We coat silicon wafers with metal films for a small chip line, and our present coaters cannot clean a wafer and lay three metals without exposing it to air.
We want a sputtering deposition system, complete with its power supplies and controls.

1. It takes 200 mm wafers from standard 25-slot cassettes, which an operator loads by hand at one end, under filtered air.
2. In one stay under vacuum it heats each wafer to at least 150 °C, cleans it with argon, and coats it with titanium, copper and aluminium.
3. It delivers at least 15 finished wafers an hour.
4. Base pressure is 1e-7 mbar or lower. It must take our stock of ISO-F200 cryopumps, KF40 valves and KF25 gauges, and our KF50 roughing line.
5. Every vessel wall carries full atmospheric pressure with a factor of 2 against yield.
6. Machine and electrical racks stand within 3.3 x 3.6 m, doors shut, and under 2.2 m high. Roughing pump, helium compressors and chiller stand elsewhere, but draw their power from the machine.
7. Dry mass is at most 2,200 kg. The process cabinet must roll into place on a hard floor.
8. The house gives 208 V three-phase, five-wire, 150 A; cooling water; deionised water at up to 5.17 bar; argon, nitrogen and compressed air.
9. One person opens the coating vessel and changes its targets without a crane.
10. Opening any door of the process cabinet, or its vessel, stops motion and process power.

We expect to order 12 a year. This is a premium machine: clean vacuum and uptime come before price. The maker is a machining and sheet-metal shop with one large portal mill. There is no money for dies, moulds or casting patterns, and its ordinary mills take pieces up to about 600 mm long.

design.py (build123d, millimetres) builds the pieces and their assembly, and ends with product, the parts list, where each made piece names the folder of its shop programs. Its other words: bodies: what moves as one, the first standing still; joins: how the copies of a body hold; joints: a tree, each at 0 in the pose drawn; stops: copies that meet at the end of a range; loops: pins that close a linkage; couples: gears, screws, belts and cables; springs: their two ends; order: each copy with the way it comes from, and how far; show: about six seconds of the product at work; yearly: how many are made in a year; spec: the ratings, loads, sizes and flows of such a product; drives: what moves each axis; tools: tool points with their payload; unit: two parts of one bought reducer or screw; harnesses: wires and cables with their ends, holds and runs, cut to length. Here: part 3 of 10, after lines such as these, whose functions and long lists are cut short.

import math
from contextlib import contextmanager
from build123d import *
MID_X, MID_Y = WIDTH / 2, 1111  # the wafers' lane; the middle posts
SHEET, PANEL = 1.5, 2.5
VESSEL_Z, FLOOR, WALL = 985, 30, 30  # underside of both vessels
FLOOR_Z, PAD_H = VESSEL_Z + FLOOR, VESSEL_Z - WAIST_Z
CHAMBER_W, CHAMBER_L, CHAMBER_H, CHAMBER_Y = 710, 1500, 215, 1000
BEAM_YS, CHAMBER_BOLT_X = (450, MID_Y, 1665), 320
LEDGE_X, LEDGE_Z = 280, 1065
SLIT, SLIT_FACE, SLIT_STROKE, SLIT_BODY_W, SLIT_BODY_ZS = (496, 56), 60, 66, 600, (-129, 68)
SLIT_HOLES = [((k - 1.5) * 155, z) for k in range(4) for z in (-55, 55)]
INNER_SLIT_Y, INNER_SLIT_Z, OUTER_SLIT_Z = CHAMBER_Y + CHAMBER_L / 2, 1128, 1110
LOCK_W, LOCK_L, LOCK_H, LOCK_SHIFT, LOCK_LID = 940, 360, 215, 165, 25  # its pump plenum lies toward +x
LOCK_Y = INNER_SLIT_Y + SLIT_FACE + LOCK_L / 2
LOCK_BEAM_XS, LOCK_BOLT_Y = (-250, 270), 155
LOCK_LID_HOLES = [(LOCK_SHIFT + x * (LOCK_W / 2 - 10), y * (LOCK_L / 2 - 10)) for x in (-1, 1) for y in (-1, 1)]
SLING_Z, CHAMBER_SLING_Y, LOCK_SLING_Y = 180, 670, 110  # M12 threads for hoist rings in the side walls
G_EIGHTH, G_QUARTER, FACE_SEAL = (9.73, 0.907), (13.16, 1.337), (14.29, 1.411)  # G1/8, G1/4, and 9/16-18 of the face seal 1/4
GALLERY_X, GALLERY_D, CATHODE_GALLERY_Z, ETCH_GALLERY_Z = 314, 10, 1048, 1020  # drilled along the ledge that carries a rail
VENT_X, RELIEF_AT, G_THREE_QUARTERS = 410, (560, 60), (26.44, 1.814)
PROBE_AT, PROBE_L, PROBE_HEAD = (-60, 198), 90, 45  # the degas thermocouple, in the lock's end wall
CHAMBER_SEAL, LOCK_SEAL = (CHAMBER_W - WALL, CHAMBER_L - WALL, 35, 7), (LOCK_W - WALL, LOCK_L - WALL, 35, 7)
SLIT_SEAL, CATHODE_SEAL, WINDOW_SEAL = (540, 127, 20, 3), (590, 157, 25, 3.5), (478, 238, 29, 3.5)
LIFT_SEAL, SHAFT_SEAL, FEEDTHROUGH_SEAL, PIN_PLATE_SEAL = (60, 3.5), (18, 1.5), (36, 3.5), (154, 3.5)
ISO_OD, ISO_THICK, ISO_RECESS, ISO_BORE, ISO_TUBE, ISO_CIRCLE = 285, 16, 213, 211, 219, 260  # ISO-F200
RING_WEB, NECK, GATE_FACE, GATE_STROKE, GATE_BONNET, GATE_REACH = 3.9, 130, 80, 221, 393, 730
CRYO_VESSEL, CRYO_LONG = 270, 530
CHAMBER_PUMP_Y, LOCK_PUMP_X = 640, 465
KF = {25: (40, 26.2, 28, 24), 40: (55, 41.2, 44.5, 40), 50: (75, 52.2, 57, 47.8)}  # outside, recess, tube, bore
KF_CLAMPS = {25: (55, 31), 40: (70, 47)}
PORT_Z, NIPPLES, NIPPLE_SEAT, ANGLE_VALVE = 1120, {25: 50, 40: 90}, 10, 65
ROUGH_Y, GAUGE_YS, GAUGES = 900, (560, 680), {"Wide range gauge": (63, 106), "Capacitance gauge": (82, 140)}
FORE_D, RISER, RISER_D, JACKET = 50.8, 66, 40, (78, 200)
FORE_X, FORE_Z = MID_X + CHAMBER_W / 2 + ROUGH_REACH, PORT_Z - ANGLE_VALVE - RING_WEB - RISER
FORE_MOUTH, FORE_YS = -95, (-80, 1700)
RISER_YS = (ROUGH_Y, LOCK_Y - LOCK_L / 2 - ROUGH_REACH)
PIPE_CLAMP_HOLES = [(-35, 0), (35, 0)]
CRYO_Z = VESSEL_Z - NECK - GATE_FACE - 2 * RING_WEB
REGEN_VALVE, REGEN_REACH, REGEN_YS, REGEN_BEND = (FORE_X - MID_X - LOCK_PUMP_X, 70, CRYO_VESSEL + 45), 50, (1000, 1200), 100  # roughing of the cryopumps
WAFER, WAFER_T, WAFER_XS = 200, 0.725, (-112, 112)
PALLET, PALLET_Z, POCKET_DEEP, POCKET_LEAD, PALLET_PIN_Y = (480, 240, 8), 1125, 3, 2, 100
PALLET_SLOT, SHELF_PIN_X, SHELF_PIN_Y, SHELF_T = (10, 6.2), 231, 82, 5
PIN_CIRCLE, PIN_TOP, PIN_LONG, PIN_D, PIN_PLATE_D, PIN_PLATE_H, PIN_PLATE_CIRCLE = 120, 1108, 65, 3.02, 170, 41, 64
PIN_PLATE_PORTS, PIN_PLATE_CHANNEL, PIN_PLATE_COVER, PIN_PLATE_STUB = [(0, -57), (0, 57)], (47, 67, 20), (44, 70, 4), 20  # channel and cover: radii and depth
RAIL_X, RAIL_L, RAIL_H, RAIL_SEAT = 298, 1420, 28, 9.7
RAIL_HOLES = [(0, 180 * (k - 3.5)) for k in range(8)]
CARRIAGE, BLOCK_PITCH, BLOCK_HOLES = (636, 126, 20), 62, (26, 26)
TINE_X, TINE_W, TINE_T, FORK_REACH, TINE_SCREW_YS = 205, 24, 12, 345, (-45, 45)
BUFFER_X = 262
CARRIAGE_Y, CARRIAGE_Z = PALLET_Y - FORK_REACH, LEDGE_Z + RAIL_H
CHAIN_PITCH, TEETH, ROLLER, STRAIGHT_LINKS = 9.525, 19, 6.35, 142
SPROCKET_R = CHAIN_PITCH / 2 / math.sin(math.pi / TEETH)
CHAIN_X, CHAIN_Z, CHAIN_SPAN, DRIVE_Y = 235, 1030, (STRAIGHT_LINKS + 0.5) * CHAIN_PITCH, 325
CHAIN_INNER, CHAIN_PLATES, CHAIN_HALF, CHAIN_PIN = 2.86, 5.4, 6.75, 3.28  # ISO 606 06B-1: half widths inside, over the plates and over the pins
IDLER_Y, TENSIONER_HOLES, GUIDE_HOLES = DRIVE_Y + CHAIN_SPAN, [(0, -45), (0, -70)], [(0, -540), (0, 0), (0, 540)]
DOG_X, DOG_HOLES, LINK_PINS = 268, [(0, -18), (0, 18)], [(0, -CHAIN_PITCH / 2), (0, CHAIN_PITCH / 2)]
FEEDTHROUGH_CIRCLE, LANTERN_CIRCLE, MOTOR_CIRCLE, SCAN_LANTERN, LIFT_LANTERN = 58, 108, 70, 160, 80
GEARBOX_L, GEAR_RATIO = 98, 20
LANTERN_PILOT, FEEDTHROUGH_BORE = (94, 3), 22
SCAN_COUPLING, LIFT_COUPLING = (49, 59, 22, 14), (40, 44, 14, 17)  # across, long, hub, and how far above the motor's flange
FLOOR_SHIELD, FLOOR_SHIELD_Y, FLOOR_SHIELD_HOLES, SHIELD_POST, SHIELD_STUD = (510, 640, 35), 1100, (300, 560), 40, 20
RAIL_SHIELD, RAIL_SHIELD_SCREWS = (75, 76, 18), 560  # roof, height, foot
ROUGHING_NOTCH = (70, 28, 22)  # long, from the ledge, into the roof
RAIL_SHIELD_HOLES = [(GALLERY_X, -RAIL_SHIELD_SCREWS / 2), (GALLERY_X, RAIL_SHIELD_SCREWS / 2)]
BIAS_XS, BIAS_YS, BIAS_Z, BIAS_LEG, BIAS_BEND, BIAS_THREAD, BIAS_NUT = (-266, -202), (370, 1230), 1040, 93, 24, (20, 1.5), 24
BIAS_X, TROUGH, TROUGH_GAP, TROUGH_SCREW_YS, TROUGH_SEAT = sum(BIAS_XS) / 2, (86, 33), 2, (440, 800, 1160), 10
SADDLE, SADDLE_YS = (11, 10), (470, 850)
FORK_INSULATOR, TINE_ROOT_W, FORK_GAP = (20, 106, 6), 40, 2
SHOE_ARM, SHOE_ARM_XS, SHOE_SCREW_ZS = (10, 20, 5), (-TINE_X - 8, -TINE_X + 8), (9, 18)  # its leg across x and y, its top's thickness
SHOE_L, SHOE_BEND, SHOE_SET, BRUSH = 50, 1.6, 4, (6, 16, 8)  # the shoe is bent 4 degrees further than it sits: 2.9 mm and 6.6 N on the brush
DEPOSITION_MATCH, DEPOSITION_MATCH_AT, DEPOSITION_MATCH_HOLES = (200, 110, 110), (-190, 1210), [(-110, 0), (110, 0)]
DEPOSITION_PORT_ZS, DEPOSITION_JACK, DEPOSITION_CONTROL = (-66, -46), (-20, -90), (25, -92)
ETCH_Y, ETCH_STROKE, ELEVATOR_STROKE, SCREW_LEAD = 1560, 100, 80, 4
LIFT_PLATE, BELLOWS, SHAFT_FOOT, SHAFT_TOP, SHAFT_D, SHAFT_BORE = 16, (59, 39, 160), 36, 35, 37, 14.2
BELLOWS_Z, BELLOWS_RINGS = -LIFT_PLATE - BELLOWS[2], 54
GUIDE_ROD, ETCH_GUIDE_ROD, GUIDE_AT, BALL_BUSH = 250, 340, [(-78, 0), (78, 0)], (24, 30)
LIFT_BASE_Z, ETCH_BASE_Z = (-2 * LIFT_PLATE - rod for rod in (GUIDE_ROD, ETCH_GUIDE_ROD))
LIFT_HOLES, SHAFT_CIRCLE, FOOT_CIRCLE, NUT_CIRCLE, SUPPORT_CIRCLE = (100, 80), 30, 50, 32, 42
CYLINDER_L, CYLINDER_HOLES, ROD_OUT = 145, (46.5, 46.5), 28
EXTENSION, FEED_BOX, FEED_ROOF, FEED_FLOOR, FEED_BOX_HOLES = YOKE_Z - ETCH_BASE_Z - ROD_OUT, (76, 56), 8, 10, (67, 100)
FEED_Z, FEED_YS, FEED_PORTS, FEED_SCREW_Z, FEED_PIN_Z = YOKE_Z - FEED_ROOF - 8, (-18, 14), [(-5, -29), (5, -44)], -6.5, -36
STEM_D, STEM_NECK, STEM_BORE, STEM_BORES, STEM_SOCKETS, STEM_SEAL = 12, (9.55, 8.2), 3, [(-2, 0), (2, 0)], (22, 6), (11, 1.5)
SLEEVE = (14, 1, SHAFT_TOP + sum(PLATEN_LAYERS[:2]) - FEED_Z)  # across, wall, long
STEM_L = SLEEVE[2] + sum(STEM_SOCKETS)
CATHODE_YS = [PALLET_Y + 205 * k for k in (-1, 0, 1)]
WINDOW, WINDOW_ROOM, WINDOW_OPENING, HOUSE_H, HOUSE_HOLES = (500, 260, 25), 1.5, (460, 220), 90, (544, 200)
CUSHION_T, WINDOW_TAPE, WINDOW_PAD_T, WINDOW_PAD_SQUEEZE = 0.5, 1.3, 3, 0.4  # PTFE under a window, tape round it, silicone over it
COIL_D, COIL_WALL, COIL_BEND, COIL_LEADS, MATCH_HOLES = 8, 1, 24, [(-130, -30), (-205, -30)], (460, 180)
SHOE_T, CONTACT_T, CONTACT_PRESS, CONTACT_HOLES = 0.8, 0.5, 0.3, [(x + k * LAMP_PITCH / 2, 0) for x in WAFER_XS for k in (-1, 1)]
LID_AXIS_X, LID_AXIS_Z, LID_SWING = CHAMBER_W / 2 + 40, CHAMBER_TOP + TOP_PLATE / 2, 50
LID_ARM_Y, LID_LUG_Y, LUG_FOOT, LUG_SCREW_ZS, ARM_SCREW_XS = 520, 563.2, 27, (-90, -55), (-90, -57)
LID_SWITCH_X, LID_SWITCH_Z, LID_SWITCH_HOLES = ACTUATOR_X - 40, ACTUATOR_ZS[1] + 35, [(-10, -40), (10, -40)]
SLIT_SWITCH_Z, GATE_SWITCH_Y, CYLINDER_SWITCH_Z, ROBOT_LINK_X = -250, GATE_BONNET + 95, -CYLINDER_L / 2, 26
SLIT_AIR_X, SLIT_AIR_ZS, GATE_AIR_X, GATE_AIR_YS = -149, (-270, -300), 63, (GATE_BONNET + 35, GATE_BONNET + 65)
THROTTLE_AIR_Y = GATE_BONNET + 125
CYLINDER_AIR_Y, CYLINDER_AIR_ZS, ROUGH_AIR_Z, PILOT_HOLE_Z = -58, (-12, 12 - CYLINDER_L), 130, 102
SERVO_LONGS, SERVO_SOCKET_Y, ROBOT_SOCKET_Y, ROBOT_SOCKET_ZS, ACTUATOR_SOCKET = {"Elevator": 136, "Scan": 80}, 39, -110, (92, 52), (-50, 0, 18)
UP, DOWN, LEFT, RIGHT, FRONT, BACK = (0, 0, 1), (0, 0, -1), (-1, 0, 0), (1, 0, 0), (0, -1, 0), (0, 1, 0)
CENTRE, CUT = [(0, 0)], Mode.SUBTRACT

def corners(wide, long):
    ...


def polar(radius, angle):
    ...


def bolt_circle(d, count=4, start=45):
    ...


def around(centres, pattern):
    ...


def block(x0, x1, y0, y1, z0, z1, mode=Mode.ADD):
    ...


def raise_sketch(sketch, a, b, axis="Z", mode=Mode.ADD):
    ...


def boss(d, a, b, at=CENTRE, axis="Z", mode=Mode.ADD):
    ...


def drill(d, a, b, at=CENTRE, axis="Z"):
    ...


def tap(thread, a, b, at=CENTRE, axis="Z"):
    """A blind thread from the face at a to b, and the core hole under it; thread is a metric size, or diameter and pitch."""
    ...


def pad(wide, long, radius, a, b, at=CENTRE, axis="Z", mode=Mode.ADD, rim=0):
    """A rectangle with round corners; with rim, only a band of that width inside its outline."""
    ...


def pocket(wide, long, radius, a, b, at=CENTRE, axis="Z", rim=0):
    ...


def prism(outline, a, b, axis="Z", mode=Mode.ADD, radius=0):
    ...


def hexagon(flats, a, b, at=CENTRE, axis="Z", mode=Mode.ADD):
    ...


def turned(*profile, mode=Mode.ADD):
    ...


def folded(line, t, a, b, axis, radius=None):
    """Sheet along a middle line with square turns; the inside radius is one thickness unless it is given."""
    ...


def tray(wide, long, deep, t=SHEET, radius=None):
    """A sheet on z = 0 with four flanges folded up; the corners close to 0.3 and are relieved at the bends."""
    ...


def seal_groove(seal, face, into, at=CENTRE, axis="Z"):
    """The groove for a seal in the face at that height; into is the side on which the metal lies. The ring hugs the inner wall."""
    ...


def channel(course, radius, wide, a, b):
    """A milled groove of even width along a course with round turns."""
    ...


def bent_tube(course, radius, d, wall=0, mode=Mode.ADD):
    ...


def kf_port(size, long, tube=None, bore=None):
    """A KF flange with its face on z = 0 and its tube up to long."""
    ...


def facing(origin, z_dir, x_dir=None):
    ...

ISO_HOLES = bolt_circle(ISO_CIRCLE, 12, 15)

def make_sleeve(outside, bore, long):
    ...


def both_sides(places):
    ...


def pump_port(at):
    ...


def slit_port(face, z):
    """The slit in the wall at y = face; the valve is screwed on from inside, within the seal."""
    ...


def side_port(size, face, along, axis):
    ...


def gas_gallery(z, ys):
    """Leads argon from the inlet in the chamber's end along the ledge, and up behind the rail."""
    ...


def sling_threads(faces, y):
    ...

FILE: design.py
def lantern_seat(at=CENTRE):
    """A ring groove in the underside, whose outer wall centres a lantern's pilot."""
    with BuildSketch() as ring:
        with Locations(*at):
            Circle(LANTERN_PILOT[0] / 2)
            Circle(LANTERN_PILOT[0] / 2 - 7.5, mode=CUT)
    raise_sketch(ring.sketch, 0, LANTERN_PILOT[1] + 0.5, mode=CUT)


def make_process_chamber():
    inner_w, inner_l, ledge = CHAMBER_W - 2 * WALL, CHAMBER_L - 2 * WALL, LEDGE_Z - VESSEL_Z
    etch, drive = [(0, ETCH_Y - CHAMBER_Y)], [(CHAIN_X, DRIVE_Y - CHAMBER_Y)]
    with BuildPart() as part:
        pad(CHAMBER_W, CHAMBER_L, 0, 0, CHAMBER_H)
        pocket(inner_w, inner_l, 20, ledge, CHAMBER_H)
        pocket(2 * LEDGE_X, inner_l, 20, FLOOR, ledge)
        seal_groove(CHAMBER_SEAL, CHAMBER_H, -1)
        slit_port(CHAMBER_L / 2, INNER_SLIT_Z)
        pump_port([(0, CHAMBER_PUMP_Y - CHAMBER_Y)])
        side_port(40, CHAMBER_W / 2, [ROUGH_Y - CHAMBER_Y], "X")
        side_port(25, -CHAMBER_W / 2, [y - CHAMBER_Y for y in GAUGE_YS], "X")
        gas_gallery(CATHODE_GALLERY_Z, CATHODE_YS)
        gas_gallery(ETCH_GALLERY_Z, [ETCH_Y])
        drill(40, 0, FLOOR, etch)
        tap(8, 0, 17, around(etch, corners(*LIFT_HOLES)))
        drill(FEEDTHROUGH_BORE, 0, FLOOR, drive)
        lantern_seat(drive)
        drill(BIAS_THREAD[0], 0, FLOOR, [(x, BIAS_YS[1] - CHAMBER_Y) for x in BIAS_XS])
        tap(5, 0, 12, around(drive, bolt_circle(FEEDTHROUGH_CIRCLE)))
        tap(6, 0, 12, around(drive, bolt_circle(LANTERN_CIRCLE)))
        tap(6, 0, 19, around([(DEPOSITION_MATCH_AT[0], DEPOSITION_MATCH_AT[1] - CHAMBER_Y)], DEPOSITION_MATCH_HOLES))
        tap(10, 0, 21, [(x, y - CHAMBER_Y) for x in (-CHAMBER_BOLT_X, CHAMBER_BOLT_X) for y in BEAM_YS])
        tap(4, ledge, ledge - 9, around([(-RAIL_X, 0), (RAIL_X, 0)], RAIL_HOLES))
        on_floor = around([(CHAIN_X, 0)], GUIDE_HOLES) + around([(CHAIN_X, IDLER_Y - CHAMBER_Y)], TENSIONER_HOLES)
        on_floor += [(BIAS_X, y - CHAMBER_Y) for y in TROUGH_SCREW_YS]
        tap(5, FLOOR, FLOOR - 16, on_floor)
        tap(5, FLOOR, FLOOR - SHIELD_STUD - 1.5, around([(0, FLOOR_SHIELD_Y - CHAMBER_Y)], corners(*FLOOR_SHIELD_HOLES)))
        tap(4, ledge, ledge - 7, around([(0, FLOOR_SHIELD_Y - CHAMBER_Y)], corners(2 * GALLERY_X, RAIL_SHIELD_SCREWS)))
        tap(12, CHAMBER_W / 2, CHAMBER_W / 2 - 21, [(y, LID_AXIS_Z - VESSEL_Z + z) for y in (-LID_LUG_Y, LID_LUG_Y) for z in LUG_SCREW_ZS], "X")
        tap(4, -CHAMBER_L / 2, 12 - CHAMBER_L / 2, around([(LID_SWITCH_X, LID_SWITCH_Z - VESSEL_Z)], LID_SWITCH_HOLES), "Y")
        sling_threads((-CHAMBER_W / 2, CHAMBER_W / 2), CHAMBER_SLING_Y)
    return part.part


WAFERS_AT, PIN_PLATE_HOLES = [(x, 0) for x in WAFER_XS], bolt_circle(PIN_PLATE_CIRCLE, 3, 0)


def make_load_lock():
    middle, vent = [(LOCK_SHIFT, 0)], [(VENT_X, PORT_Z - VESSEL_Z)]
    with BuildPart() as part:
        pad(LOCK_W, LOCK_L, 0, 0, LOCK_H, middle)
        pocket(LOCK_W - 2 * WALL, LOCK_L - 2 * WALL, 20, FLOOR, LOCK_H, middle)
        seal_groove(LOCK_SEAL, LOCK_H, -1, middle)
        slit_port(-LOCK_L / 2, INNER_SLIT_Z)
        slit_port(LOCK_L / 2, OUTER_SLIT_Z)
        pump_port([(LOCK_PUMP_X, 0)])
        side_port(40, -LOCK_L / 2, [FORE_X - MID_X], "Y")
        side_port(25, LOCK_SHIFT - LOCK_W / 2, [0], "X")
        drill(40, 0, FLOOR)
        tap(8, 0, 17, corners(*LIFT_HOLES[::-1]))
        drill(6.6, 0, FLOOR, around(WAFERS_AT, PIN_PLATE_HOLES))
        drill(PIN_PLATE_STUB + 2, 0, FLOOR, around(WAFERS_AT, PIN_PLATE_PORTS))  # open to the air round the pin plates' stubs
        drill(G_QUARTER[0], LOCK_SHIFT - LOCK_W / 2, LOCK_SHIFT - LOCK_W / 2 + WALL, [PROBE_AT], "X")
        drill(G_QUARTER[0], -LOCK_L / 2, WALL - LOCK_L / 2, vent, "Y")  # the vent valve outside, its diffuser inside
        tap(10, 0, 21, [(x, y) for x in LOCK_BEAM_XS for y in (-LOCK_BOLT_Y, LOCK_BOLT_Y)])
        tap(6, LOCK_H, LOCK_H - 22, LOCK_LID_HOLES)
        sling_threads((LOCK_SHIFT - LOCK_W / 2, LOCK_SHIFT + LOCK_W / 2), LOCK_SLING_Y)
    return part.part


def window_port(at, top):
    pocket(*WINDOW_OPENING, 20, 0, top, at)
    seal_groove(WINDOW_SEAL, top + CUSHION_T, -1, at)
    tap(6, top, top - 15, around(at, corners(*HOUSE_HOLES)))


def make_lock_lid():
    with BuildPart() as part:
        pad(LOCK_W, LOCK_L, 0, 0, LOCK_LID, [(LOCK_SHIFT, 0)])
        window_port(CENTRE, LOCK_LID)
        drill(6.6, 0, LOCK_LID, LOCK_LID_HOLES)
        drill(G_THREE_QUARTERS[0], 0, LOCK_LID, [RELIEF_AT])
    return part.part


def make_relief_valve():
    """Lets the venting nitrogen out of the lock at 0.1 bar over the room."""
    with BuildPart() as part:
        boss(G_THREE_QUARTERS[0], -16, 0)
        hexagon(36, 0, 12)
        boss(34, 12, 52)
        drill(20, -16, 24)
    return part.part


def make_degas_thermocouple():
    """Its sheath reaches over the pallets into the lamps' light."""
    with BuildPart() as part:
        boss(3, -PROBE_L, 0)
        boss(G_QUARTER[0], -9, 0)
        hexagon(19, 0, 8)
        boss(18, 8, PROBE_HEAD - 10)
        boss(12, 8, PROBE_HEAD)  # M12 socket
    return part.part


def port_nipple(size):
    return kf_port(size, NIPPLES[size] + NIPPLE_SEAT)


def make_roughing_nipple():
    return port_nipple(40)


def make_gauge_nipple():
    return port_nipple(25)


def make_slit_valve_body():
    with BuildPart() as part:
        block(-SLIT_BODY_W / 2, SLIT_BODY_W / 2, 0, SLIT_FACE, *SLIT_BODY_ZS)
        block(-SLIT[0] / 2 - 13, SLIT[0] / 2 + 13, 12, SLIT_FACE - 12, -123, SLIT[1] / 2 + 10, CUT)  # the gate's room
        pocket(*SLIT, 6, 0, SLIT_FACE, axis="Y")
        drill(8, 0, 10.5, SLIT_HOLES, "Y")
        drill(8, SLIT_FACE - 10.5, SLIT_FACE, SLIT_HOLES, "Y")
        drill(20.1, -129, -123, [(-100, SLIT_FACE / 2), (100, SLIT_FACE / 2)])
        add(slit_valve_actuator())
    return part.part


def slit_valve_actuator():
    with BuildPart() as part:
        block(-285, 285, 0, SLIT_FACE, -143, -129)
        block(SLIT_AIR_X, -SLIT_AIR_X, 2, SLIT_FACE - 2, -330, -143)
        drill(6, SLIT_AIR_X, SLIT_AIR_X + 16, [(SLIT_FACE / 2, z) for z in SLIT_AIR_ZS], "X")  # push-in ports
        drill(8, SLIT_AIR_X, SLIT_AIR_X + 7, [(SLIT_FACE / 2, SLIT_SWITCH_Z)], "X")  # socket of the end switches
        drill(20.1, -300, -129, [(-100, SLIT_FACE / 2), (100, SLIT_FACE / 2)])
    return part.part


def make_slit_valve_gate():
    with BuildPart() as part:
        pad(SLIT[0] + 20, SLIT[1] + 16, 6, 12.1, SLIT_FACE - 12.1, axis="Y")
        boss(20, -220, 0, [(-100, SLIT_FACE / 2), (100, SLIT_FACE / 2)])
    return part.part


# ================================================================ Pumping


def iso_flange(long):
    """ISO-F200 with its face on z = 0 and its tube up to long."""
    with BuildPart() as part:
        bore, tube = ISO_BORE / 2, ISO_TUBE / 2
        turned((bore, 4.5), (ISO_RECESS / 2, 4.5), (ISO_RECESS / 2, 0), (ISO_OD / 2, 0), (ISO_OD / 2, ISO_THICK), (tube, ISO_THICK), (tube, long), (bore, long))
        drill(11, 0, ISO_THICK, ISO_HOLES)
    return part.part


def make_pump_neck():
    return iso_flange(NECK + NIPPLE_SEAT)


def make_centering_ring(lip, bore, seat, cord):
    with BuildPart() as part:
        boss(lip, -4, 4)
        boss(seat + cord / 2, -RING_WEB / 2, RING_WEB / 2)
        Torus((seat + cord) / 2, cord / 2)
        drill(bore, -4, 4)
    return part.part


GATE_STEM = [(0, GATE_FACE / 2)]


def make_gate_valve_body():
    with BuildPart() as part:
        boss(ISO_OD, 0, GATE_FACE)
        block(1 - ISO_OD / 2, ISO_OD / 2 - 1, -125.5, GATE_BONNET, 12, GATE_FACE - 12)
        block(-115.5, 115.5, -115.5, GATE_BONNET - 10, 20, GATE_FACE - 20, CUT)  # the gate's room
        drill(ISO_BORE, 0, GATE_FACE)
        drill(16.1, 0, GATE_BONNET, GATE_STEM, "Y")
        for face, into in ((0, 1), (GATE_FACE, -1)):
            drill(ISO_RECESS, face, face + 4.5 * into)
            drill(10, face, face + 11.5 * into, ISO_HOLES)
        add(gate_valve_actuator())
    return part.part


def gate_valve_actuator():
    with BuildPart() as part:
        block(-ISO_OD / 2, ISO_OD / 2, GATE_BONNET, GATE_BONNET + 16, 5, GATE_FACE - 5)
        boss(64, GATE_BONNET + 16, GATE_REACH, GATE_STEM, "Y")
        block(29, GATE_AIR_X, GATE_BONNET + 16, THROTTLE_AIR_Y + 15, 25, 55)  # push-in ports and switches
        drill(6, GATE_AIR_X - 16, GATE_AIR_X, [(y, GATE_FACE / 2) for y in (*GATE_AIR_YS, THROTTLE_AIR_Y)], "X")
        drill(8, GATE_AIR_X - 7, GATE_AIR_X, [(GATE_SWITCH_Y, GATE_FACE / 2)], "X")
        drill(16.1, GATE_BONNET, GATE_REACH - 20, GATE_STEM, "Y")
    return part.part


def make_gate_valve_gate():
    with BuildPart() as part:
        boss(ISO_BORE + 14, 20.1, GATE_FACE - 20.1)
        boss(16, 0, GATE_BONNET + 70, GATE_STEM, "Y")
    return part.part


def make_cryopump_vessel():
    x, y, z = REGEN_VALVE
    with BuildPart() as part:
        add(iso_flange(CRYO_VESSEL))
        boss(ISO_TUBE, CRYO_VESSEL - 5, CRYO_VESSEL)
        for radius in (97, 72, 46, 21):  # inlet louvre
            turned((radius - 2, 23), (radius, 23), (radius - 12, 37), (radius - 14, 37))
        pad(ISO_BORE + 2, 3, 0, 26, 34)
        pad(3, ISO_BORE + 2, 0, 26, 34)
        boss(KF[25][2], CRYO_VESSEL, z, [(x, y)])
        boss(42, z - 20, z + 85, [(x, y)])  # its own roughing valve
        add(facing((x, y + REGEN_REACH, z), FRONT) * kf_port(25, REGEN_REACH - 10))
        drill(KF[25][3], y, y + REGEN_REACH, [(x, z)], "Y")
        drill(KF[25][3] + 1, CRYO_VESSEL - 5, z + 14, [(x, y)])
        boss(22, CRYO_VESSEL, CRYO_VESSEL + 50, [(-80, 0)])  # relief valve
        boss(26, CRYO_VESSEL, CRYO_VESSEL + 55, [(80, -20)])  # nitrogen purge valve
        drill(6, CRYO_VESSEL + 40, CRYO_VESSEL + 55, [(80, -20)])
        add(cryopump_head())
    return part.part


def cryopump_head():
    """The helium lines and the drive cable of the compressor, which stands apart, end at its couplings and socket."""
    with BuildPart() as part:
        boss(60, CRYO_VESSEL, CRYO_VESSEL + 70)
        boss(120, CRYO_VESSEL + 70, CRYO_LONG)
        for x in (-25, 25):  # self-sealing helium couplings
            at = [(x, CRYO_VESSEL + 110)]
            boss(25.4, -105, -45, at, "Y")
            hexagon(30, -82, -70, at, "Y")
            drill(16, -105, -100, at, "Y")
        boss(28, -80, -45, [(0, CRYO_LONG - 50)], "Y")
        drill(22, -80, -68, [(0, CRYO_LONG - 50)], "Y")
    return part.part


def regeneration_hose(course):
    """A braided bellows hose from a cryopump's valve, which it leaves along +y, up to the foreline."""
    start, *turns, (x, y, z) = course
    with BuildPart() as part:
        bent_tube([(0, 20, 0), *turns, (x, y, z - 20)], REGEN_BEND, 33, (33 - KF[25][3]) / 2)
        add(facing(start, BACK) * kf_port(25, 20))
        add(facing((x, y, z), DOWN) * kf_port(25, 20))
    return part.part


REGEN_RISE = FORE_Z - RISER - RING_WEB - CRYO_Z + REGEN_VALVE[2]
REGEN_OUT = REGEN_VALVE[1] + REGEN_REACH + RING_WEB


def make_chamber_pump_hose():
    across, along = FORE_X - MID_X + REGEN_VALVE[0], REGEN_YS[0] - CHAMBER_PUMP_Y - REGEN_OUT
    return regeneration_hose([(0, 0, 0), (0, along, 0), (across, along, 0), (across, along, REGEN_RISE)])


def make_lock_pump_hose():
    along = LOCK_Y - REGEN_OUT - REGEN_YS[1]
    return regeneration_hose([(0, 0, 0), (0, along, 0), (0, along, REGEN_RISE)])


def make_kf_clamp_half(size, side):
    """The half at +y (side 1), or the one at -y with the swing bolt's wing nut."""
    outside, bore = KF_CLAMPS[size]
    root = KF[size][0] / 2 + 1
    narrow, wide = (RING_WEB / 2 + 3 + math.tan(math.radians(15)) * (KF[size][0] / 2 - r) for r in (root, bore / 2))
    with BuildPart() as part:
        boss(outside, -8, 8)
        block(outside / 2 - 8, outside / 2 + 14, -9, 9, -8, 8)
        pad(16, 12, 5, -8, 8, [(-outside / 2 - 2, 0)])  # hinge
        turned((0, -wide), (bore / 2, -wide), (root, -narrow), (root, narrow), (bore / 2, wide), (0, wide), mode=CUT)
        drill(bore, -8, 8)
        block(0, outside, -1, 1, -8, 8, CUT)
        block(-outside, outside, 0, -side * outside, -8, 8, CUT)
        bolt = [(outside / 2 + 8, 0)]
        if side < 0:
            boss(6, -22, 13, bolt, "Y")
            pad(3, 26, 1, -23, -13, bolt, "Y")
        else:
            drill(6.2, 0, 9, bolt, "Y")
    return part.part


def make_roughing_valve_body():
    with BuildPart() as part:
        add(kf_port(40, 35))
        add(facing((ANGLE_VALVE, 0, ANGLE_VALVE), LEFT) * kf_port(40, 35))
        pad(64, 64, 6, 33, 110)
        drill(KF[40][3], 10, 40)
        drill(52, 40, 110)
        drill(KF[40][3], 0, 40, [(0, ANGLE_VALVE)], "X")
        add(roughing_valve_actuator())
    return part.part


def roughing_valve_actuator():
    with BuildPart() as part:
        pad(64, 64, 6, 110, 211)
        drill(4, -32, -18, [(0, ROUGH_AIR_Z)], "X")  # push-in port
        turned((0, 40), (24, 40), (24, 46), (14, 46), (14, 110), (0, 110))  # poppet, shut by its spring
    return part.part


def make_vacuum_gauge(d, high):
    with BuildPart() as part:
        add(kf_port(25, 30))
        boss(d, 30, high - 8)
        pad(30, 14, 2, high - 8, high)
        boss(8, high - 8, high, [(0, -20)])  # socket of the set-point relay
    return part.part

def make_foreline():
    with BuildPart() as part:
        boss(FORE_D, 0, FORE_YS[1] - FORE_YS[0], axis="Y")
        drill(KF[50][3], 0, FORE_YS[1] - FORE_YS[0], axis="Y")
        drill(RISER_D, 0, FORE_D, [(0, y - FORE_YS[0]) for y in RISER_YS])
        drill(KF[25][2], -FORE_D, 0, [(0, y - FORE_YS[0]) for y in REGEN_YS])
    return part.part


def make_foreline_branch():
    return kf_port(25, RISER - 19)


def make_foreline_riser():
    return kf_port(40, RISER - 13, RISER_D, RISER_D - 3)


def make_foreline_flange():
    socket = FORE_YS[0] - FORE_MOUTH
    with BuildPart() as part:
        add(kf_port(50, socket + 5))
        drill(FORE_D, socket, socket + 5)
    return part.part


def make_foreline_plug():
    with BuildPart() as part:
        turned((0, -3), (KF[50][3] / 2, -3), (KF[50][3] / 2, 0), (FORE_D / 2, 0), (FORE_D / 2, 2), (0, 2))
    return part.part


def make_foreline_jacket():
    """The upper of two half shells."""
    with BuildPart() as part:
        boss(JACKET[0], 0, JACKET[1], axis="Y")
        drill(FORE_D + 0.1, 0, JACKET[1], axis="Y")
        block(-JACKET[0], JACKET[0], 0, JACKET[1], -JACKET[0], 0, CUT)
    return part.part


def make_foreline_cap():
    with BuildPart() as part:
        turned((0, -20), (33, -20), (39.5, 0), (39.5, 12), (37.5, 12), (37.5, 0), (35, 0), (31, -18), (0, -18))
    return part.part


def make_pipe_clamp(drop):
    """Half of a pipe clamp: its split lies on z = 0 and its body below."""
    with BuildPart() as part:
        pad(86, 30, 3, -drop, 0)
        drill(FORE_D, -15, 15, axis="Y")
        drill(6.6, -drop, 0, PIPE_CLAMP_HOLES)
    return part.part


# ================================================================ Scan


def rail_section(play, a, b):
    wide, waist = 7.5 + play, 5.5 + play
    half = [(wide, -play), (wide, 6.75 + play), (waist, 8.7 + play), (waist, 10.2 - play), (wide, 12 - play), (wide, 15 + play)]
    return half + [(-x, z) for x, z in half[::-1]], a, b, "Y"


def make_scan_rail():
    with BuildPart() as part:
        prism(*rail_section(0, -RAIL_L / 2, RAIL_L / 2))
        drill(4.5, 0, 15, RAIL_HOLES)
        drill(7.5, RAIL_SEAT, 15, RAIL_HOLES)
    return part.part


def make_scan_rail_block():
    with BuildPart() as part:
        pad(34, 39.4, 0, 4.3, RAIL_H)
        pad(33, 61.4, 0, 4.3, RAIL_H - 1.2)
        prism(*rail_section(0.05, -31, 31), CUT)
        drill(4, RAIL_H - 5, RAIL_H, corners(*BLOCK_HOLES))
    return part.part


BLOCKS_AT = corners(2 * RAIL_X, BLOCK_PITCH)
TINE_HOLES = [(x, y) for x in (-TINE_X, TINE_X) for y in TINE_SCREW_YS]
CARRIAGE_SEAT = 15.5


def make_scan_carriage():
    wide, long, thick = CARRIAGE
    sunk = around(BLOCKS_AT, corners(*BLOCK_HOLES)) + around([(DOG_X, 0)], DOG_HOLES)
    with BuildPart() as part:
        pad(wide, long, 5, 0, thick)
        pocket(330, 60, 15, 0, thick)
        pocket(TINE_ROOT_W + 2 * FORK_GAP, long, 0, thick - FORK_GAP, thick, both_sides([(TINE_X, 0)]))
        pocket(FORK_INSULATOR[0] + 8, FORK_INSULATOR[1] + 8, 6, thick - FORK_INSULATOR[2], thick, both_sides([(TINE_X, 0)]))  # in the shadow of the tine's root
        pocket(SHOE_ARM[0] + 6, SHOE_ARM[1] + 8, 5.5, 0, thick, [(BIAS_XS[0], 0)])
        drill(4.5, 0, thick, sunk)
        drill(8, CARRIAGE_SEAT, thick, sunk)
        drill(6, 0, thick, TINE_HOLES)
        for end in (-1, 1):
            drill(8, end * (long / 2 - 8), end * long / 2, [(-BUFFER_X, thick / 2), (BUFFER_X, thick / 2)], "Y")
    return part.part


def make_scan_buffer():
    with BuildPart() as part:
        turned((0, -7), (4.1, -7), (4.1, 0), (7, 0), (6, 9), (0, 9))
    return part.part


PALLET_PINS = [(0, -PALLET_PIN_Y), (0, PALLET_PIN_Y)]


def make_fork_tine():
    root, tip = -CARRIAGE[1] / 2, FORK_REACH + PALLET_PIN_Y + 12
    roof = [(x, wide, y) for x in (1, -1) for wide, y in [(TINE_ROOT_W, root), (TINE_ROOT_W, -root), (TINE_W, 16 - root)][::x]]
    with BuildPart() as part:
        pad(TINE_W, tip - root, 5, 0, TINE_T, [(0, (root + tip) / 2)])
        prism([(x * wide / 2, y) for x, wide, y in roof], 0, TINE_T)
        fillet([edge for edge in part.edges().filter_by(Axis.Z) if -root - 1 < edge.center().Y < 20 - root], 8)
        drill(6.6, 0, TINE_T, [(0, y) for y in TINE_SCREW_YS])
        drill(4, 0, TINE_T, [(x + TINE_X, 0) for x in SHOE_ARM_XS])
        drill(6, 0, TINE_T, around([(0, FORK_REACH)], PALLET_PINS))
    return part.part


def make_fork_insulator():
    with BuildPart() as part:
        pad(*FORK_INSULATOR[:2], 3, 0, FORK_INSULATOR[2])
        drill(7.5, 0, FORK_INSULATOR[2], [(0, y) for y in TINE_SCREW_YS])
    return part.part


SHOE_Z = BIAS_Z + COIL_D / 2 + BRUSH[2]


def make_shoe_arm():
    """Lies on the root of the tine at -x, on z = 0; its leg passes the carriage at dark-space distance, and runs beside the floor shield."""
    wide, long, thick = SHOE_ARM
    outer, inner, end, foot = BIAS_XS[0] - wide / 2, BIAS_XS[0] + wide / 2, SHOE_ARM_XS[1] + 8, SHOE_Z + 3 - PALLET_Z
    with BuildPart() as part:
        prism([(outer, foot), (inner, foot), (inner, 0), (end, 0), (end, thick), (outer, thick)], -long / 2, long / 2, "Y")
        fillet(part.edges().filter_by(Axis.Y).sort_by_distance((inner, 0, 0))[0], 6)
        drill(4.5, 0, thick, [(x, 0) for x in SHOE_ARM_XS])
        tap(4, long / 2, long / 2 - 9, [(BIAS_XS[0], SHOE_Z + z - PALLET_Z) for z in SHOE_SCREW_ZS], "Y")
    return part.part


def make_bias_shoe():
    """A leaf spring whose root lies on the arm's leg, at y = 0; the brush is soldered under its end."""
    with BuildPart() as part:
        folded([(SHOE_T / 2, SHOE_SCREW_ZS[1] + 6), (SHOE_T / 2, SHOE_T / 2), (SHOE_L, SHOE_T / 2)], SHOE_T, -SHOE_ARM[0] / 2, SHOE_ARM[0] / 2, "X", SHOE_BEND)
        drill(4.3, 0, SHOE_T, [(0, z) for z in SHOE_SCREW_ZS], "Y")
    return part.part


def make_bias_brush():
    """Its bevels ride up the rail's bend when the carriage comes back from the etch station."""
    wide, half, high = BRUSH[0], BRUSH[1] / 2, BRUSH[2]
    with BuildPart() as part:
        prism([(3 - half, -high), (half - 3, -high), (half, 2 - high), (half, 0), (-half, 0), (-half, 2 - high)], -wide / 2, wide / 2, "X")
    return part.part


BIAS_COURSE = [(x, y, z) for x, way in zip(BIAS_XS, (1, -1)) for y, z in [(BIAS_YS[1], -BIAS_LEG), (BIAS_YS[1], 0), (BIAS_YS[0], 0)][::way]]
SADDLES_AT, SADDLE_Z = [(x, y) for x in BIAS_XS for y in SADDLE_YS], BIAS_Z - SADDLE[1]


def make_bias_rail():
    """A hairpin: both legs end inside the matching network."""
    with BuildPart() as part:
        bent_tube(BIAS_COURSE, BIAS_BEND, COIL_D, COIL_WALL)
    return part.part


def make_bias_trough():
    """Earthed on the chamber's floor, it carries the rail and lies too close round it for a glow."""
    (wide, high), groove = TROUGH, COIL_D + 2 * TROUGH_GAP
    start, end, screws_at = BIAS_YS[0] - groove, BIAS_YS[1] + groove / 2, [(BIAS_X, y) for y in TROUGH_SCREW_YS]
    with BuildPart() as part:
        pad(wide, end - start, 5, 0, high, [(BIAS_X, (start + end) / 2)])
        channel([(x, y) for x, way in zip(BIAS_XS, (1, -1)) for y in (end + groove, BIAS_YS[0])[::way]], BIAS_BEND, groove, BIAS_Z - groove / 2 - FLOOR_Z, high)
        pocket(groove, 2 * (BIAS_BEND + groove), 5.5, 0, high, [(x, end) for x in BIAS_XS])
        drill(SADDLE[0], SADDLE_Z - FLOOR_Z, high, SADDLES_AT)
        drill(5.5, 0, high, screws_at)
        drill(10, TROUGH_SEAT, high, screws_at)
    return part.part


def make_rail_saddle():
    radius, high = SADDLE[0] / 2 + 0.04, SADDLE[1]
    with BuildPart() as part:
        turned((1.5, 0), (radius - 0.5, 0), (radius, 1), (radius, high), (1.5, high))
        pocket(COIL_D + 0.2, 2 * SADDLE[0], 0, high - COIL_D / 2, high)
    return part.part


def make_bias_feedthrough():
    """Screws up into the chamber's floor; its nut squeezes an FKM ring onto the tube."""
    with BuildPart() as part:
        boss(BIAS_THREAD[0], 0, 16)
        hexagon(27, -6, 0)
        boss(15, -BIAS_NUT, FLOOR - 2)  # alumina
        hexagon(19, -BIAS_NUT, 8 - BIAS_NUT)
        drill(COIL_D, -BIAS_NUT, FLOOR)
    return part.part


def make_deposition_matching_network():
    """Hangs under the chamber's floor and plugs onto both legs of the bias rail, whose water passes through it."""
    (wide, deep, high), legs = DEPOSITION_MATCH, [(x - DEPOSITION_MATCH_AT[0], BIAS_YS[1] - DEPOSITION_MATCH_AT[1]) for x in BIAS_XS]
    with BuildPart() as part:
        pad(wide + 40, deep, 3, -3, 0)
        pad(wide, deep, 3, -high, -3)
        for (x, y), z in zip(legs, DEPOSITION_PORT_ZS):
            drill(34, -BIAS_NUT - 2, 0, [(x, y)])
            drill(COIL_D, BIAS_Z - BIAS_LEG - VESSEL_Z, 0, [(x, y)])
            boss(14, wide / 2, wide / 2 + 18, [(y, z)], "X")
            drill(6, z - 4, 0, [(x, y)])
            drill(5.8, x, wide / 2 + 18, [(y, z)], "X")
        boss(15.88, wide / 2, wide / 2 + 18, [DEPOSITION_JACK], "X")  # N jack
        pad(31, 12, 2, wide / 2, wide / 2 + 4, [DEPOSITION_CONTROL], "X")
        drill(6.6, -3, 0, DEPOSITION_MATCH_HOLES)
    return part.part


def locating_pin(thick):
    """Pressed up through a tine or shelf to its head; its cone finds the pallet's slot."""
    with BuildPart() as part:
        turned((0, -1.5), (4.5, -1.5), (4.5, 0), (3.015, 0), (3.015, thick + 1), (1.5, thick + 4), (0, thick + 4))
    return part.part


def make_pallet_pin():
    return locating_pin(TINE_T)


def make_shelf_pin():
    return locating_pin(SHELF_T)


def make_pallet():
    """Its slots point to its middle, so that it grows on the pins and stays centred; a pocket's bevel leads a wafer in from 2.5 aside."""
    wide, long, thick = PALLET
    with BuildPart() as part:
        pad(wide, long, 10, 0, thick)
        drill(WAFER + 1, thick - POCKET_DEEP, thick, WAFERS_AT)  # wafer pocket 200
        chamfer([edge for edge in part.edges().filter_by(GeomType.CIRCLE).group_by(Axis.Z)[-1] if edge.radius > WAFER / 2], POCKET_LEAD)
        drill(6, 0, thick, around(WAFERS_AT, bolt_circle(PIN_CIRCLE)))
        with BuildSketch():
            for x, y in corners(2 * TINE_X, 2 * PALLET_PIN_Y) + corners(2 * SHELF_PIN_X, 2 * SHELF_PIN_Y):
                with Locations((x, y)):
                    SlotOverall(*PALLET_SLOT, rotation=math.degrees(math.atan2(y, x)))
        extrude(amount=thick, mode=CUT)
    return part.part


def make_chain_dog():
    """Hangs from the carriage over the two long pins of the chain's drive link."""
    drop = CARRIAGE_Z - CHAIN_Z - CHAIN_HALF - 1
    with BuildPart() as part:
        prism([(-25, 0), (-25, -14), (-10, -drop), (10, -drop), (25, -14), (25, 0)], -10, 10, "X")
        tap(4, 0, -8, DOG_HOLES)
        drill(3.4, -drop, 11 - drop, around([(CHAIN_X + SPROCKET_R - DOG_X, 0)], LINK_PINS))
    return part.part


def make_drive_link():
    """The clip plate of the link that closes the chain, and the ends of its long pins."""
    with BuildPart() as part:
        pad(8.2, CHAIN_PITCH + 8.2, 4, 0, 1)
        boss(CHAIN_PIN, 1, 10, LINK_PINS)
    return part.part


def make_scan_chain():
    """Runs from the drive sprocket at the origin along +y; the link plates and the pins' ends are drawn as bands"""
    step = 360 / TEETH
    rollers = [polar(SPROCKET_R, -step * k) for k in range(10)] + around([(0, CHAIN_SPAN)], [polar(SPROCKET_R, 180 - step * k) for k in range(10)])
    rollers += [(side * SPROCKET_R, (k + first) * CHAIN_PITCH) for side, first in ((1, 1), (-1, 0.5)) for k in range(STRAIGHT_LINKS)]
    with BuildPart() as part:
        for wide, half in ((8.2, CHAIN_PLATES), (CHAIN_PIN, CHAIN_HALF)):
            with BuildSketch(Plane.XY.offset(-half), Plane.XY.offset(CHAIN_INNER)):
                with Locations((0, CHAIN_SPAN / 2)):
                    SlotCenterToCenter(CHAIN_SPAN, 2 * SPROCKET_R + wide, 90)
                    SlotCenterToCenter(CHAIN_SPAN, 2 * SPROCKET_R - wide, 90, mode=CUT)
            extrude(amount=half - CHAIN_INNER)
        boss(ROLLER, -CHAIN_INNER, CHAIN_INNER, rollers)
    return part.part


def make_sprocket(bore, hub_zs):
    with BuildPart() as part:
        with BuildSketch():
            Circle(30.9)
            with PolarLocations(SPROCKET_R, TEETH):
                Circle(ROLLER / 2 + 0.05, mode=CUT)
                Polygon((-1.4, -2.85), (3, -5), (3, 5), (-1.4, 2.85), align=None, mode=CUT)
        extrude(amount=2.65, both=True)
        boss(42, *hub_zs)
        drill(bore, -10, 30)
    return part.part


def make_drive_sprocket():
    with BuildPart() as part:
        add(make_sprocket(16, (0, 22)))
        drill(6, 0, 21, [(0, 14)], "X")
    return part.part


def make_idler_sprocket():
    """Its shoulder lies on the bearing's outer ring."""
    with BuildPart() as part:
        add(make_sprocket(22, (-4, 6)))
        drill(25.98, -4, 4)
    return part.part


def make_set_screw():
    with BuildPart() as part:
        boss(6, -12, 0)
        hexagon(3, -3, 0, mode=CUT)
    return part.part


def make_chain_tensioner():
    seat = CHAIN_Z - FLOOR_Z - 4
    with BuildPart() as part:
        pad(30, 100, 5, 0, 6, [(0, -35)])
        turned((0, 6), (6.5, 6), (6.5, seat), (5.005, seat), (5.005, seat + 8), (0, seat + 8))
        pocket(5.5, 14, 2.7, 0, 6, TENSIONER_HOLES)
    return part.part


def make_chain_guide():
    """The link plates slide on it, and the pins' ends run in its grooves."""
    top = CHAIN_Z - CHAIN_PLATES - FLOOR_Z
    with BuildPart() as part:
        pad(74, 1160, 5, 0, top)
        pocket(5, 1160, 0, top - 2, top, both_sides([(SPROCKET_R, 0)]))
        drill(6, 0, top, GUIDE_HOLES)
    return part.part


def make_feedthrough_housing():
    pilot = FEEDTHROUGH_BORE / 2 - 0.02
    with BuildPart() as part:
        turned((8.1, 5), (pilot - 0.5, 5), (pilot, 4.5), (pilot, 0), (35, 0), (35, -12), (22, -12), (22, -80), (8.1, -80))
        seal_groove(FEEDTHROUGH_SEAL, 0, -1)
        drill(5.5, -12, 0, bolt_circle(FEEDTHROUGH_CIRCLE))
    return part.part


def make_feedthrough_shaft():
    with BuildPart() as part:
        boss(16, -110, CHAIN_Z - VESSEL_Z + 22)
        block(7, 8, -8, 8, CHAIN_Z - VESSEL_Z + 8, CHAIN_Z - VESSEL_Z + 20, CUT)
    return part.part


def clamp_screws_at(coupling):
    """Where the screws of a coupling's two hubs lie, across x."""
    d, long, hub, _ = coupling
    return [(round(d / 3), z) for z in (round(0.35 * hub), long - round(0.35 * hub))]


def make_coupling(coupling, bores):
    d, long, hub, _ = coupling
    with BuildPart() as part:
        boss(d, 0, long)
        with BuildSketch(Plane.XZ):
            with Locations(*[(d / 2, hub + k * (long - 2 * hub) / 4) for k in range(5)]):
                Rectangle(0.3 * d, 1.6)
        revolve(axis=Axis.Z, mode=CUT)
        drill(bores[0], 0, long / 2)
        drill(bores[1], long / 2, long)
        for z in (0, long - 0.7 * hub):
            block(-0.5, 0.5, 0, d / 2, z, z + 0.7 * hub, CUT)  # clamp slit
        for at in clamp_screws_at(coupling):
            boss(4, -1, 1, [at], "X")
            drill(7.5, 8, d / 2, [at], "X")
            hexagon(3, 5, 8, [at], "X", CUT)
    return part.part


def lantern(long, coupling):
    """Hangs from z = 0 and carries a 60 mm flange under it; a key reaches the coupling's screws through its wall."""
    radius, high = LANTERN_PILOT[0] / 2 - 0.025, LANTERN_PILOT[1]
    pilot = (38, -2), (43, high), (radius - 0.5, high), (radius, high - 0.5), (radius, 0)
    with BuildPart() as part:
        turned(*pilot, (61, 0), (61, -10), (44, -10), (44, 0.5 - long), (43.5, -long), (25.5, -long), (25, 0.5 - long), (25, 12 - long), (38, 12 - long))
        drill(24, 0, 50, [(0, coupling[3] + coupling[1] / 2 - long)], "Y")  # sight hole
        drill(8, 0, 50, around([(0, coupling[3] - long)], clamp_screws_at(coupling)), "X")
        drill(6.6, -10, 0, bolt_circle(LANTERN_CIRCLE))
        drill(5, -long, 12 - long, bolt_circle(MOTOR_CIRCLE))
    return part.part


def make_scan_lantern():
    return lantern(SCAN_LANTERN, SCAN_COUPLING)


def make_elevator_lantern():
    return lantern(LIFT_LANTERN, LIFT_COUPLING)


def make_gearbox_housing():
    with BuildPart() as part:
        pad(60, 60, 3, -6, 0)
        pad(60, 60, 3, -GEARBOX_L, 18.5 - GEARBOX_L)
        boss(59, -GEARBOX_L, 0)
        boss(50, 0, 7)
        drill(5.5, -6, 0, bolt_circle(MOTOR_CIRCLE))
        drill(5, -GEARBOX_L, 10 - GEARBOX_L, bolt_circle(MOTOR_CIRCLE))
        drill(50, -GEARBOX_L, 7 - GEARBOX_L)
        drill(25.4, -GEARBOX_L, 33 - GEARBOX_L)
        drill(16.2, -GEARBOX_L, 7)
    return part.part


def make_gearbox_shaft():
    with BuildPart() as part:
        boss(16, -30, 37)
    return part.part


def make_gearbox_hub():
    with BuildPart() as part:
        boss(25.2, 8 - GEARBOX_L, 32.8 - GEARBOX_L)
        boss(12, 32.8 - GEARBOX_L, -30.5)
        drill(14, -GEARBOX_L, 31 - GEARBOX_L)
    return part.part


def servo_socket_zs(long):
    return -25, 9 - long  # power, encoder


def make_servo_housing(long):
    with BuildPart() as part:
        pad(60, 60, 4, 17 - long, 0)
        pad(56, 56, 4, -long, 17 - long)  # encoder cover
        drill(11, -long, -7.5, bolt_circle(MOTOR_CIRCLE))
        pocket(12, 12, 0, -long, -7.5, corners(61.5, 61.5))
        boss(50, 0, 3)
        drill(5.5, -7.5, 0, bolt_circle(MOTOR_CIRCLE))
        for d, z in zip((17, 12), servo_socket_zs(long)):
            boss(d, 25, SERVO_SOCKET_Y, [(0, z)], "Y")
        drill(14.2, -0.8 * long, 3)
    return part.part


def make_servo_shaft(long):
    with BuildPart() as part:
        boss(14, -0.75 * long, 30)
    return part.part


FLOOR_SHIELD_SCREWS = corners(*FLOOR_SHIELD_HOLES)[::3]


def make_floor_shield():
    """Stands on posts, over the chain guide and the bias trough."""
    with BuildPart() as part:
        add(tray(*FLOOR_SHIELD))
        drill(5.5, 0, SHEET, FLOOR_SHIELD_SCREWS)
    return part.part


def make_shield_post():
    with BuildPart() as part:
        hexagon(8, 0, SHIELD_POST)
        boss(5, -SHIELD_STUD, 0)
        drill(5, SHIELD_POST - 12, SHIELD_POST)
        drill(1.2, -SHIELD_STUD, SHIELD_POST)
    return part.part


def make_rail_shield():
    """Stands on the ledge at +x, and reaches over the rail and the floor shield's edge; its screws are put in through its roof."""
    (roof, high, foot), wall = RAIL_SHIELD, CHAMBER_W / 2 - WALL - 0.5
    web, top = wall - SHEET / 2, high - SHEET / 2
    with BuildPart() as part:
        folded([(wall - foot, SHEET / 2), (web, SHEET / 2), (web, top), (wall - roof, top)], SHEET, -FLOOR_SHIELD[1] / 2, FLOOR_SHIELD[1] / 2, "Y")
        drill(4.5, 0, SHEET, RAIL_SHIELD_HOLES + [(GALLERY_X, y - FLOOR_SHIELD_Y) for y in CATHODE_YS])
        drill(9, high - SHEET, high, RAIL_SHIELD_HOLES)
        pocket(2 * ROUGHING_NOTCH[2], ROUGHING_NOTCH[0], 0, ROUGHING_NOTCH[1], high, [(wall, ROUGH_Y - FLOOR_SHIELD_Y)])  # leaves the roughing port open
    return part.part


# ================================================================ Lifts


def make_lift_flange():
    with BuildPart() as part:
        pad(190, 104, 10, -LIFT_PLATE, 0)
        drill(BELLOWS[1], -LIFT_PLATE, 0)
        seal_groove(LIFT_SEAL, 0, -1)
        drill(9, -LIFT_PLATE, 0, corners(*LIFT_HOLES) + GUIDE_AT)
        drill(15, -9, 0, GUIDE_AT)
    return part.part


def make_lift_bellows():
    """Thin rings welded at alternate edges, between two end rings; every second convolution is drawn"""
    outer, inner, long, end = BELLOWS[0] / 2, BELLOWS[1] / 2, BELLOWS[2], 6
    wave = [(inner if k % 2 else outer, end + k * (long - 2 * end) / BELLOWS_RINGS) for k in range(BELLOWS_RINGS + 1)]
    with BuildPart() as part:
        with BuildSketch(Plane.XZ):
            for (r0, z0), (r1, z1) in zip(wave, wave[1:]):
                Polygon((r0, z0 - 0.2), (r1, z1 - 0.2), (r1, z1 + 0.2), (r0, z0 + 0.2), align=None)
            with Locations(((outer + inner) / 2, end / 2), ((outer + inner) / 2, long - end / 2)):
                Rectangle(outer - inner, end)
        revolve(axis=Axis.Z)
    return part.part


def make_lift_shaft():
    """Its bore stays at air, and takes the platen's stem or the elevator's screw."""
    top = SHAFT_FOOT + SHAFT_TOP - BELLOWS_Z
    with BuildPart() as part:
        outside = [(30.5, 0), (31, 0.5), (31, SHAFT_FOOT), (SHAFT_D / 2, SHAFT_FOOT), (SHAFT_D / 2, top - 0.5), (SHAFT_D / 2 - 0.5, top)]
        turned((12.5, 0), *outside, (SHAFT_BORE / 2, top), (SHAFT_BORE / 2, 18), (12.5, 18))
        seal_groove(SHAFT_SEAL, top, -1)
        tap(4, top, top - 10, bolt_circle(SHAFT_CIRCLE))
        tap(5, 0, 21, bolt_circle(FOOT_CIRCLE))
    return part.part


def guide_rod(long):
    with BuildPart() as part:
        boss(16, 0, long)
        chamfer(part.edges().filter_by(GeomType.CIRCLE), 0.8)
        tap(8, 0, 17)
        tap(8, long, long - 17)
    return part.part


def make_guide_rod():
    return guide_rod(GUIDE_ROD)


def make_etch_guide_rod():
    return guide_rod(ETCH_GUIDE_ROD)


def make_ball_bush():
    outside, long = BALL_BUSH[0] / 2 + 0.015, BALL_BUSH[1]
    with BuildPart() as part:
        turned((8.02, 0), (outside - 0.6, 0), (outside, 1.5), (outside, long - 1.5), (outside - 0.6, long), (8.02, long))
    return part.part


NUT_HOLES = [polar(NUT_CIRCLE / 2, angle) for angle in (-30, 30, 150, 210)]


def make_lift_yoke():
    with BuildPart() as part:
        pad(200, 66, 10, 0, BALL_BUSH[1])
        pocket(110, 66, 0, LIFT_PLATE, BALL_BUSH[1])
        drill(24, 0, LIFT_PLATE)
        drill(BALL_BUSH[0], 0, BALL_BUSH[1], GUIDE_AT)
        drill(5.5, 0, LIFT_PLATE, bolt_circle(FOOT_CIRCLE))
        drill(4, 0, LIFT_PLATE, NUT_HOLES)
    return part.part


def make_lift_base():
    with BuildPart() as part:
        pad(190, 124, 10, 0, LIFT_PLATE)
        drill(34, 0, LIFT_PLATE)
        lantern_seat()
        drill(9, 0, LIFT_PLATE, GUIDE_AT + corners(*CYLINDER_HOLES))
        drill(4, 0, LIFT_PLATE, bolt_circle(SUPPORT_CIRCLE))
        drill(6, 0, LIFT_PLATE, bolt_circle(LANTERN_CIRCLE))
    return part.part


def make_etch_cylinder_body():
    ports = [(0, -12), (0, 12 - CYLINDER_L)]
    with BuildPart() as part:
        pad(65.5, 65.5, 6.5, -CYLINDER_L, 0)
        drill(6.8, -CYLINDER_L, 0, corners(*CYLINDER_HOLES))
        drill(8, -16, 0, corners(*CYLINDER_HOLES))
        boss(14, -58, -32, ports, "Y")  # throttles with push-in ends
        drill(6, -58, -42, ports, "Y")
        boss(8, -45, -32, [(0, CYLINDER_SWITCH_Z)], "Y")  # socket of the reed switches
        drill(16.2, 16.4 - CYLINDER_L, 0)
    return part.part


def make_etch_cylinder_rod():
    with BuildPart() as part:
        boss(16, 17 - CYLINDER_L, ROD_OUT)
        drill(10, ROD_OUT - 23, ROD_OUT)
    return part.part


def make_rod_extension():
    """Joins the cylinder's rod to the yoke, and screens the live feed block; the matching network closes its open side."""
    wide, deep = FEED_BOX
    high, block_top = EXTENSION - FEED_FLOOR - FEED_ROOF, FEED_Z - ETCH_BASE_Z - ROD_OUT
    with BuildPart() as part:
        pad(wide, deep, 0, 0, EXTENSION)
        pocket(wide - 18, high, 6.5, -deep / 2, deep / 2 - 4, [(0, FEED_FLOOR + high / 2)], "Y")
        pocket(32, 38, 10, 0, deep / 2, [(0, block_top + (FEED_PORTS[0][1] + FEED_PORTS[1][1]) / 2)], "Y")
        drill(11, 0, FEED_FLOOR)
        drill(16, EXTENSION - FEED_ROOF, EXTENSION)
        drill(5.5, EXTENSION - FEED_ROOF, EXTENSION, bolt_circle(FOOT_CIRCLE))
        tap(4, -deep / 2, 11 - deep / 2, around([(0, EXTENSION / 2)], corners(*FEED_BOX_HOLES)), "Y")
    return part.part


def make_feed_stem():
    neck, long = STEM_NECK[0] / 2, STEM_NECK[1]
    with BuildPart() as part:
        turned((0, 0), (neck - 0.4, 0), (neck, 1), (neck, long), (STEM_D / 2, long), (STEM_D / 2, STEM_L), (0, STEM_L))
        drill(STEM_BORE, 0, STEM_L, STEM_BORES)
    return part.part


def make_feed_sleeve():
    return make_sleeve(SLEEVE[0], SLEEVE[0] - 2 * SLEEVE[1], SLEEVE[2])


def make_feed_block():
    """Sits on the stem's lower end: a water port for each bore, and the socket for the RF pin."""
    with BuildPart() as part:
        pad(32, FEED_YS[1] - FEED_YS[0], 3, -53, 0, [(0, sum(FEED_YS) / 2)])
        drill(STEM_D, -16, 0)
        drill(STEM_NECK[0] + 0.05, -STEM_SOCKETS[0], 0)
        for x, z in FEED_PORTS:
            drill(3.5, z, 0, [(x / 2, 0)])
            tap(G_EIGHTH, FEED_YS[1], FEED_YS[1] - 8, [(x, z)], "Y")
            drill(7, FEED_YS[1], -2, [(x, z)], "Y")
        drill(6, FEED_YS[0], 0, [(0, FEED_SCREW_Z)], "Y")
        drill(5, FEED_YS[0], FEED_YS[0] + 10, [(0, FEED_PIN_Z)], "Y")
    return part.part
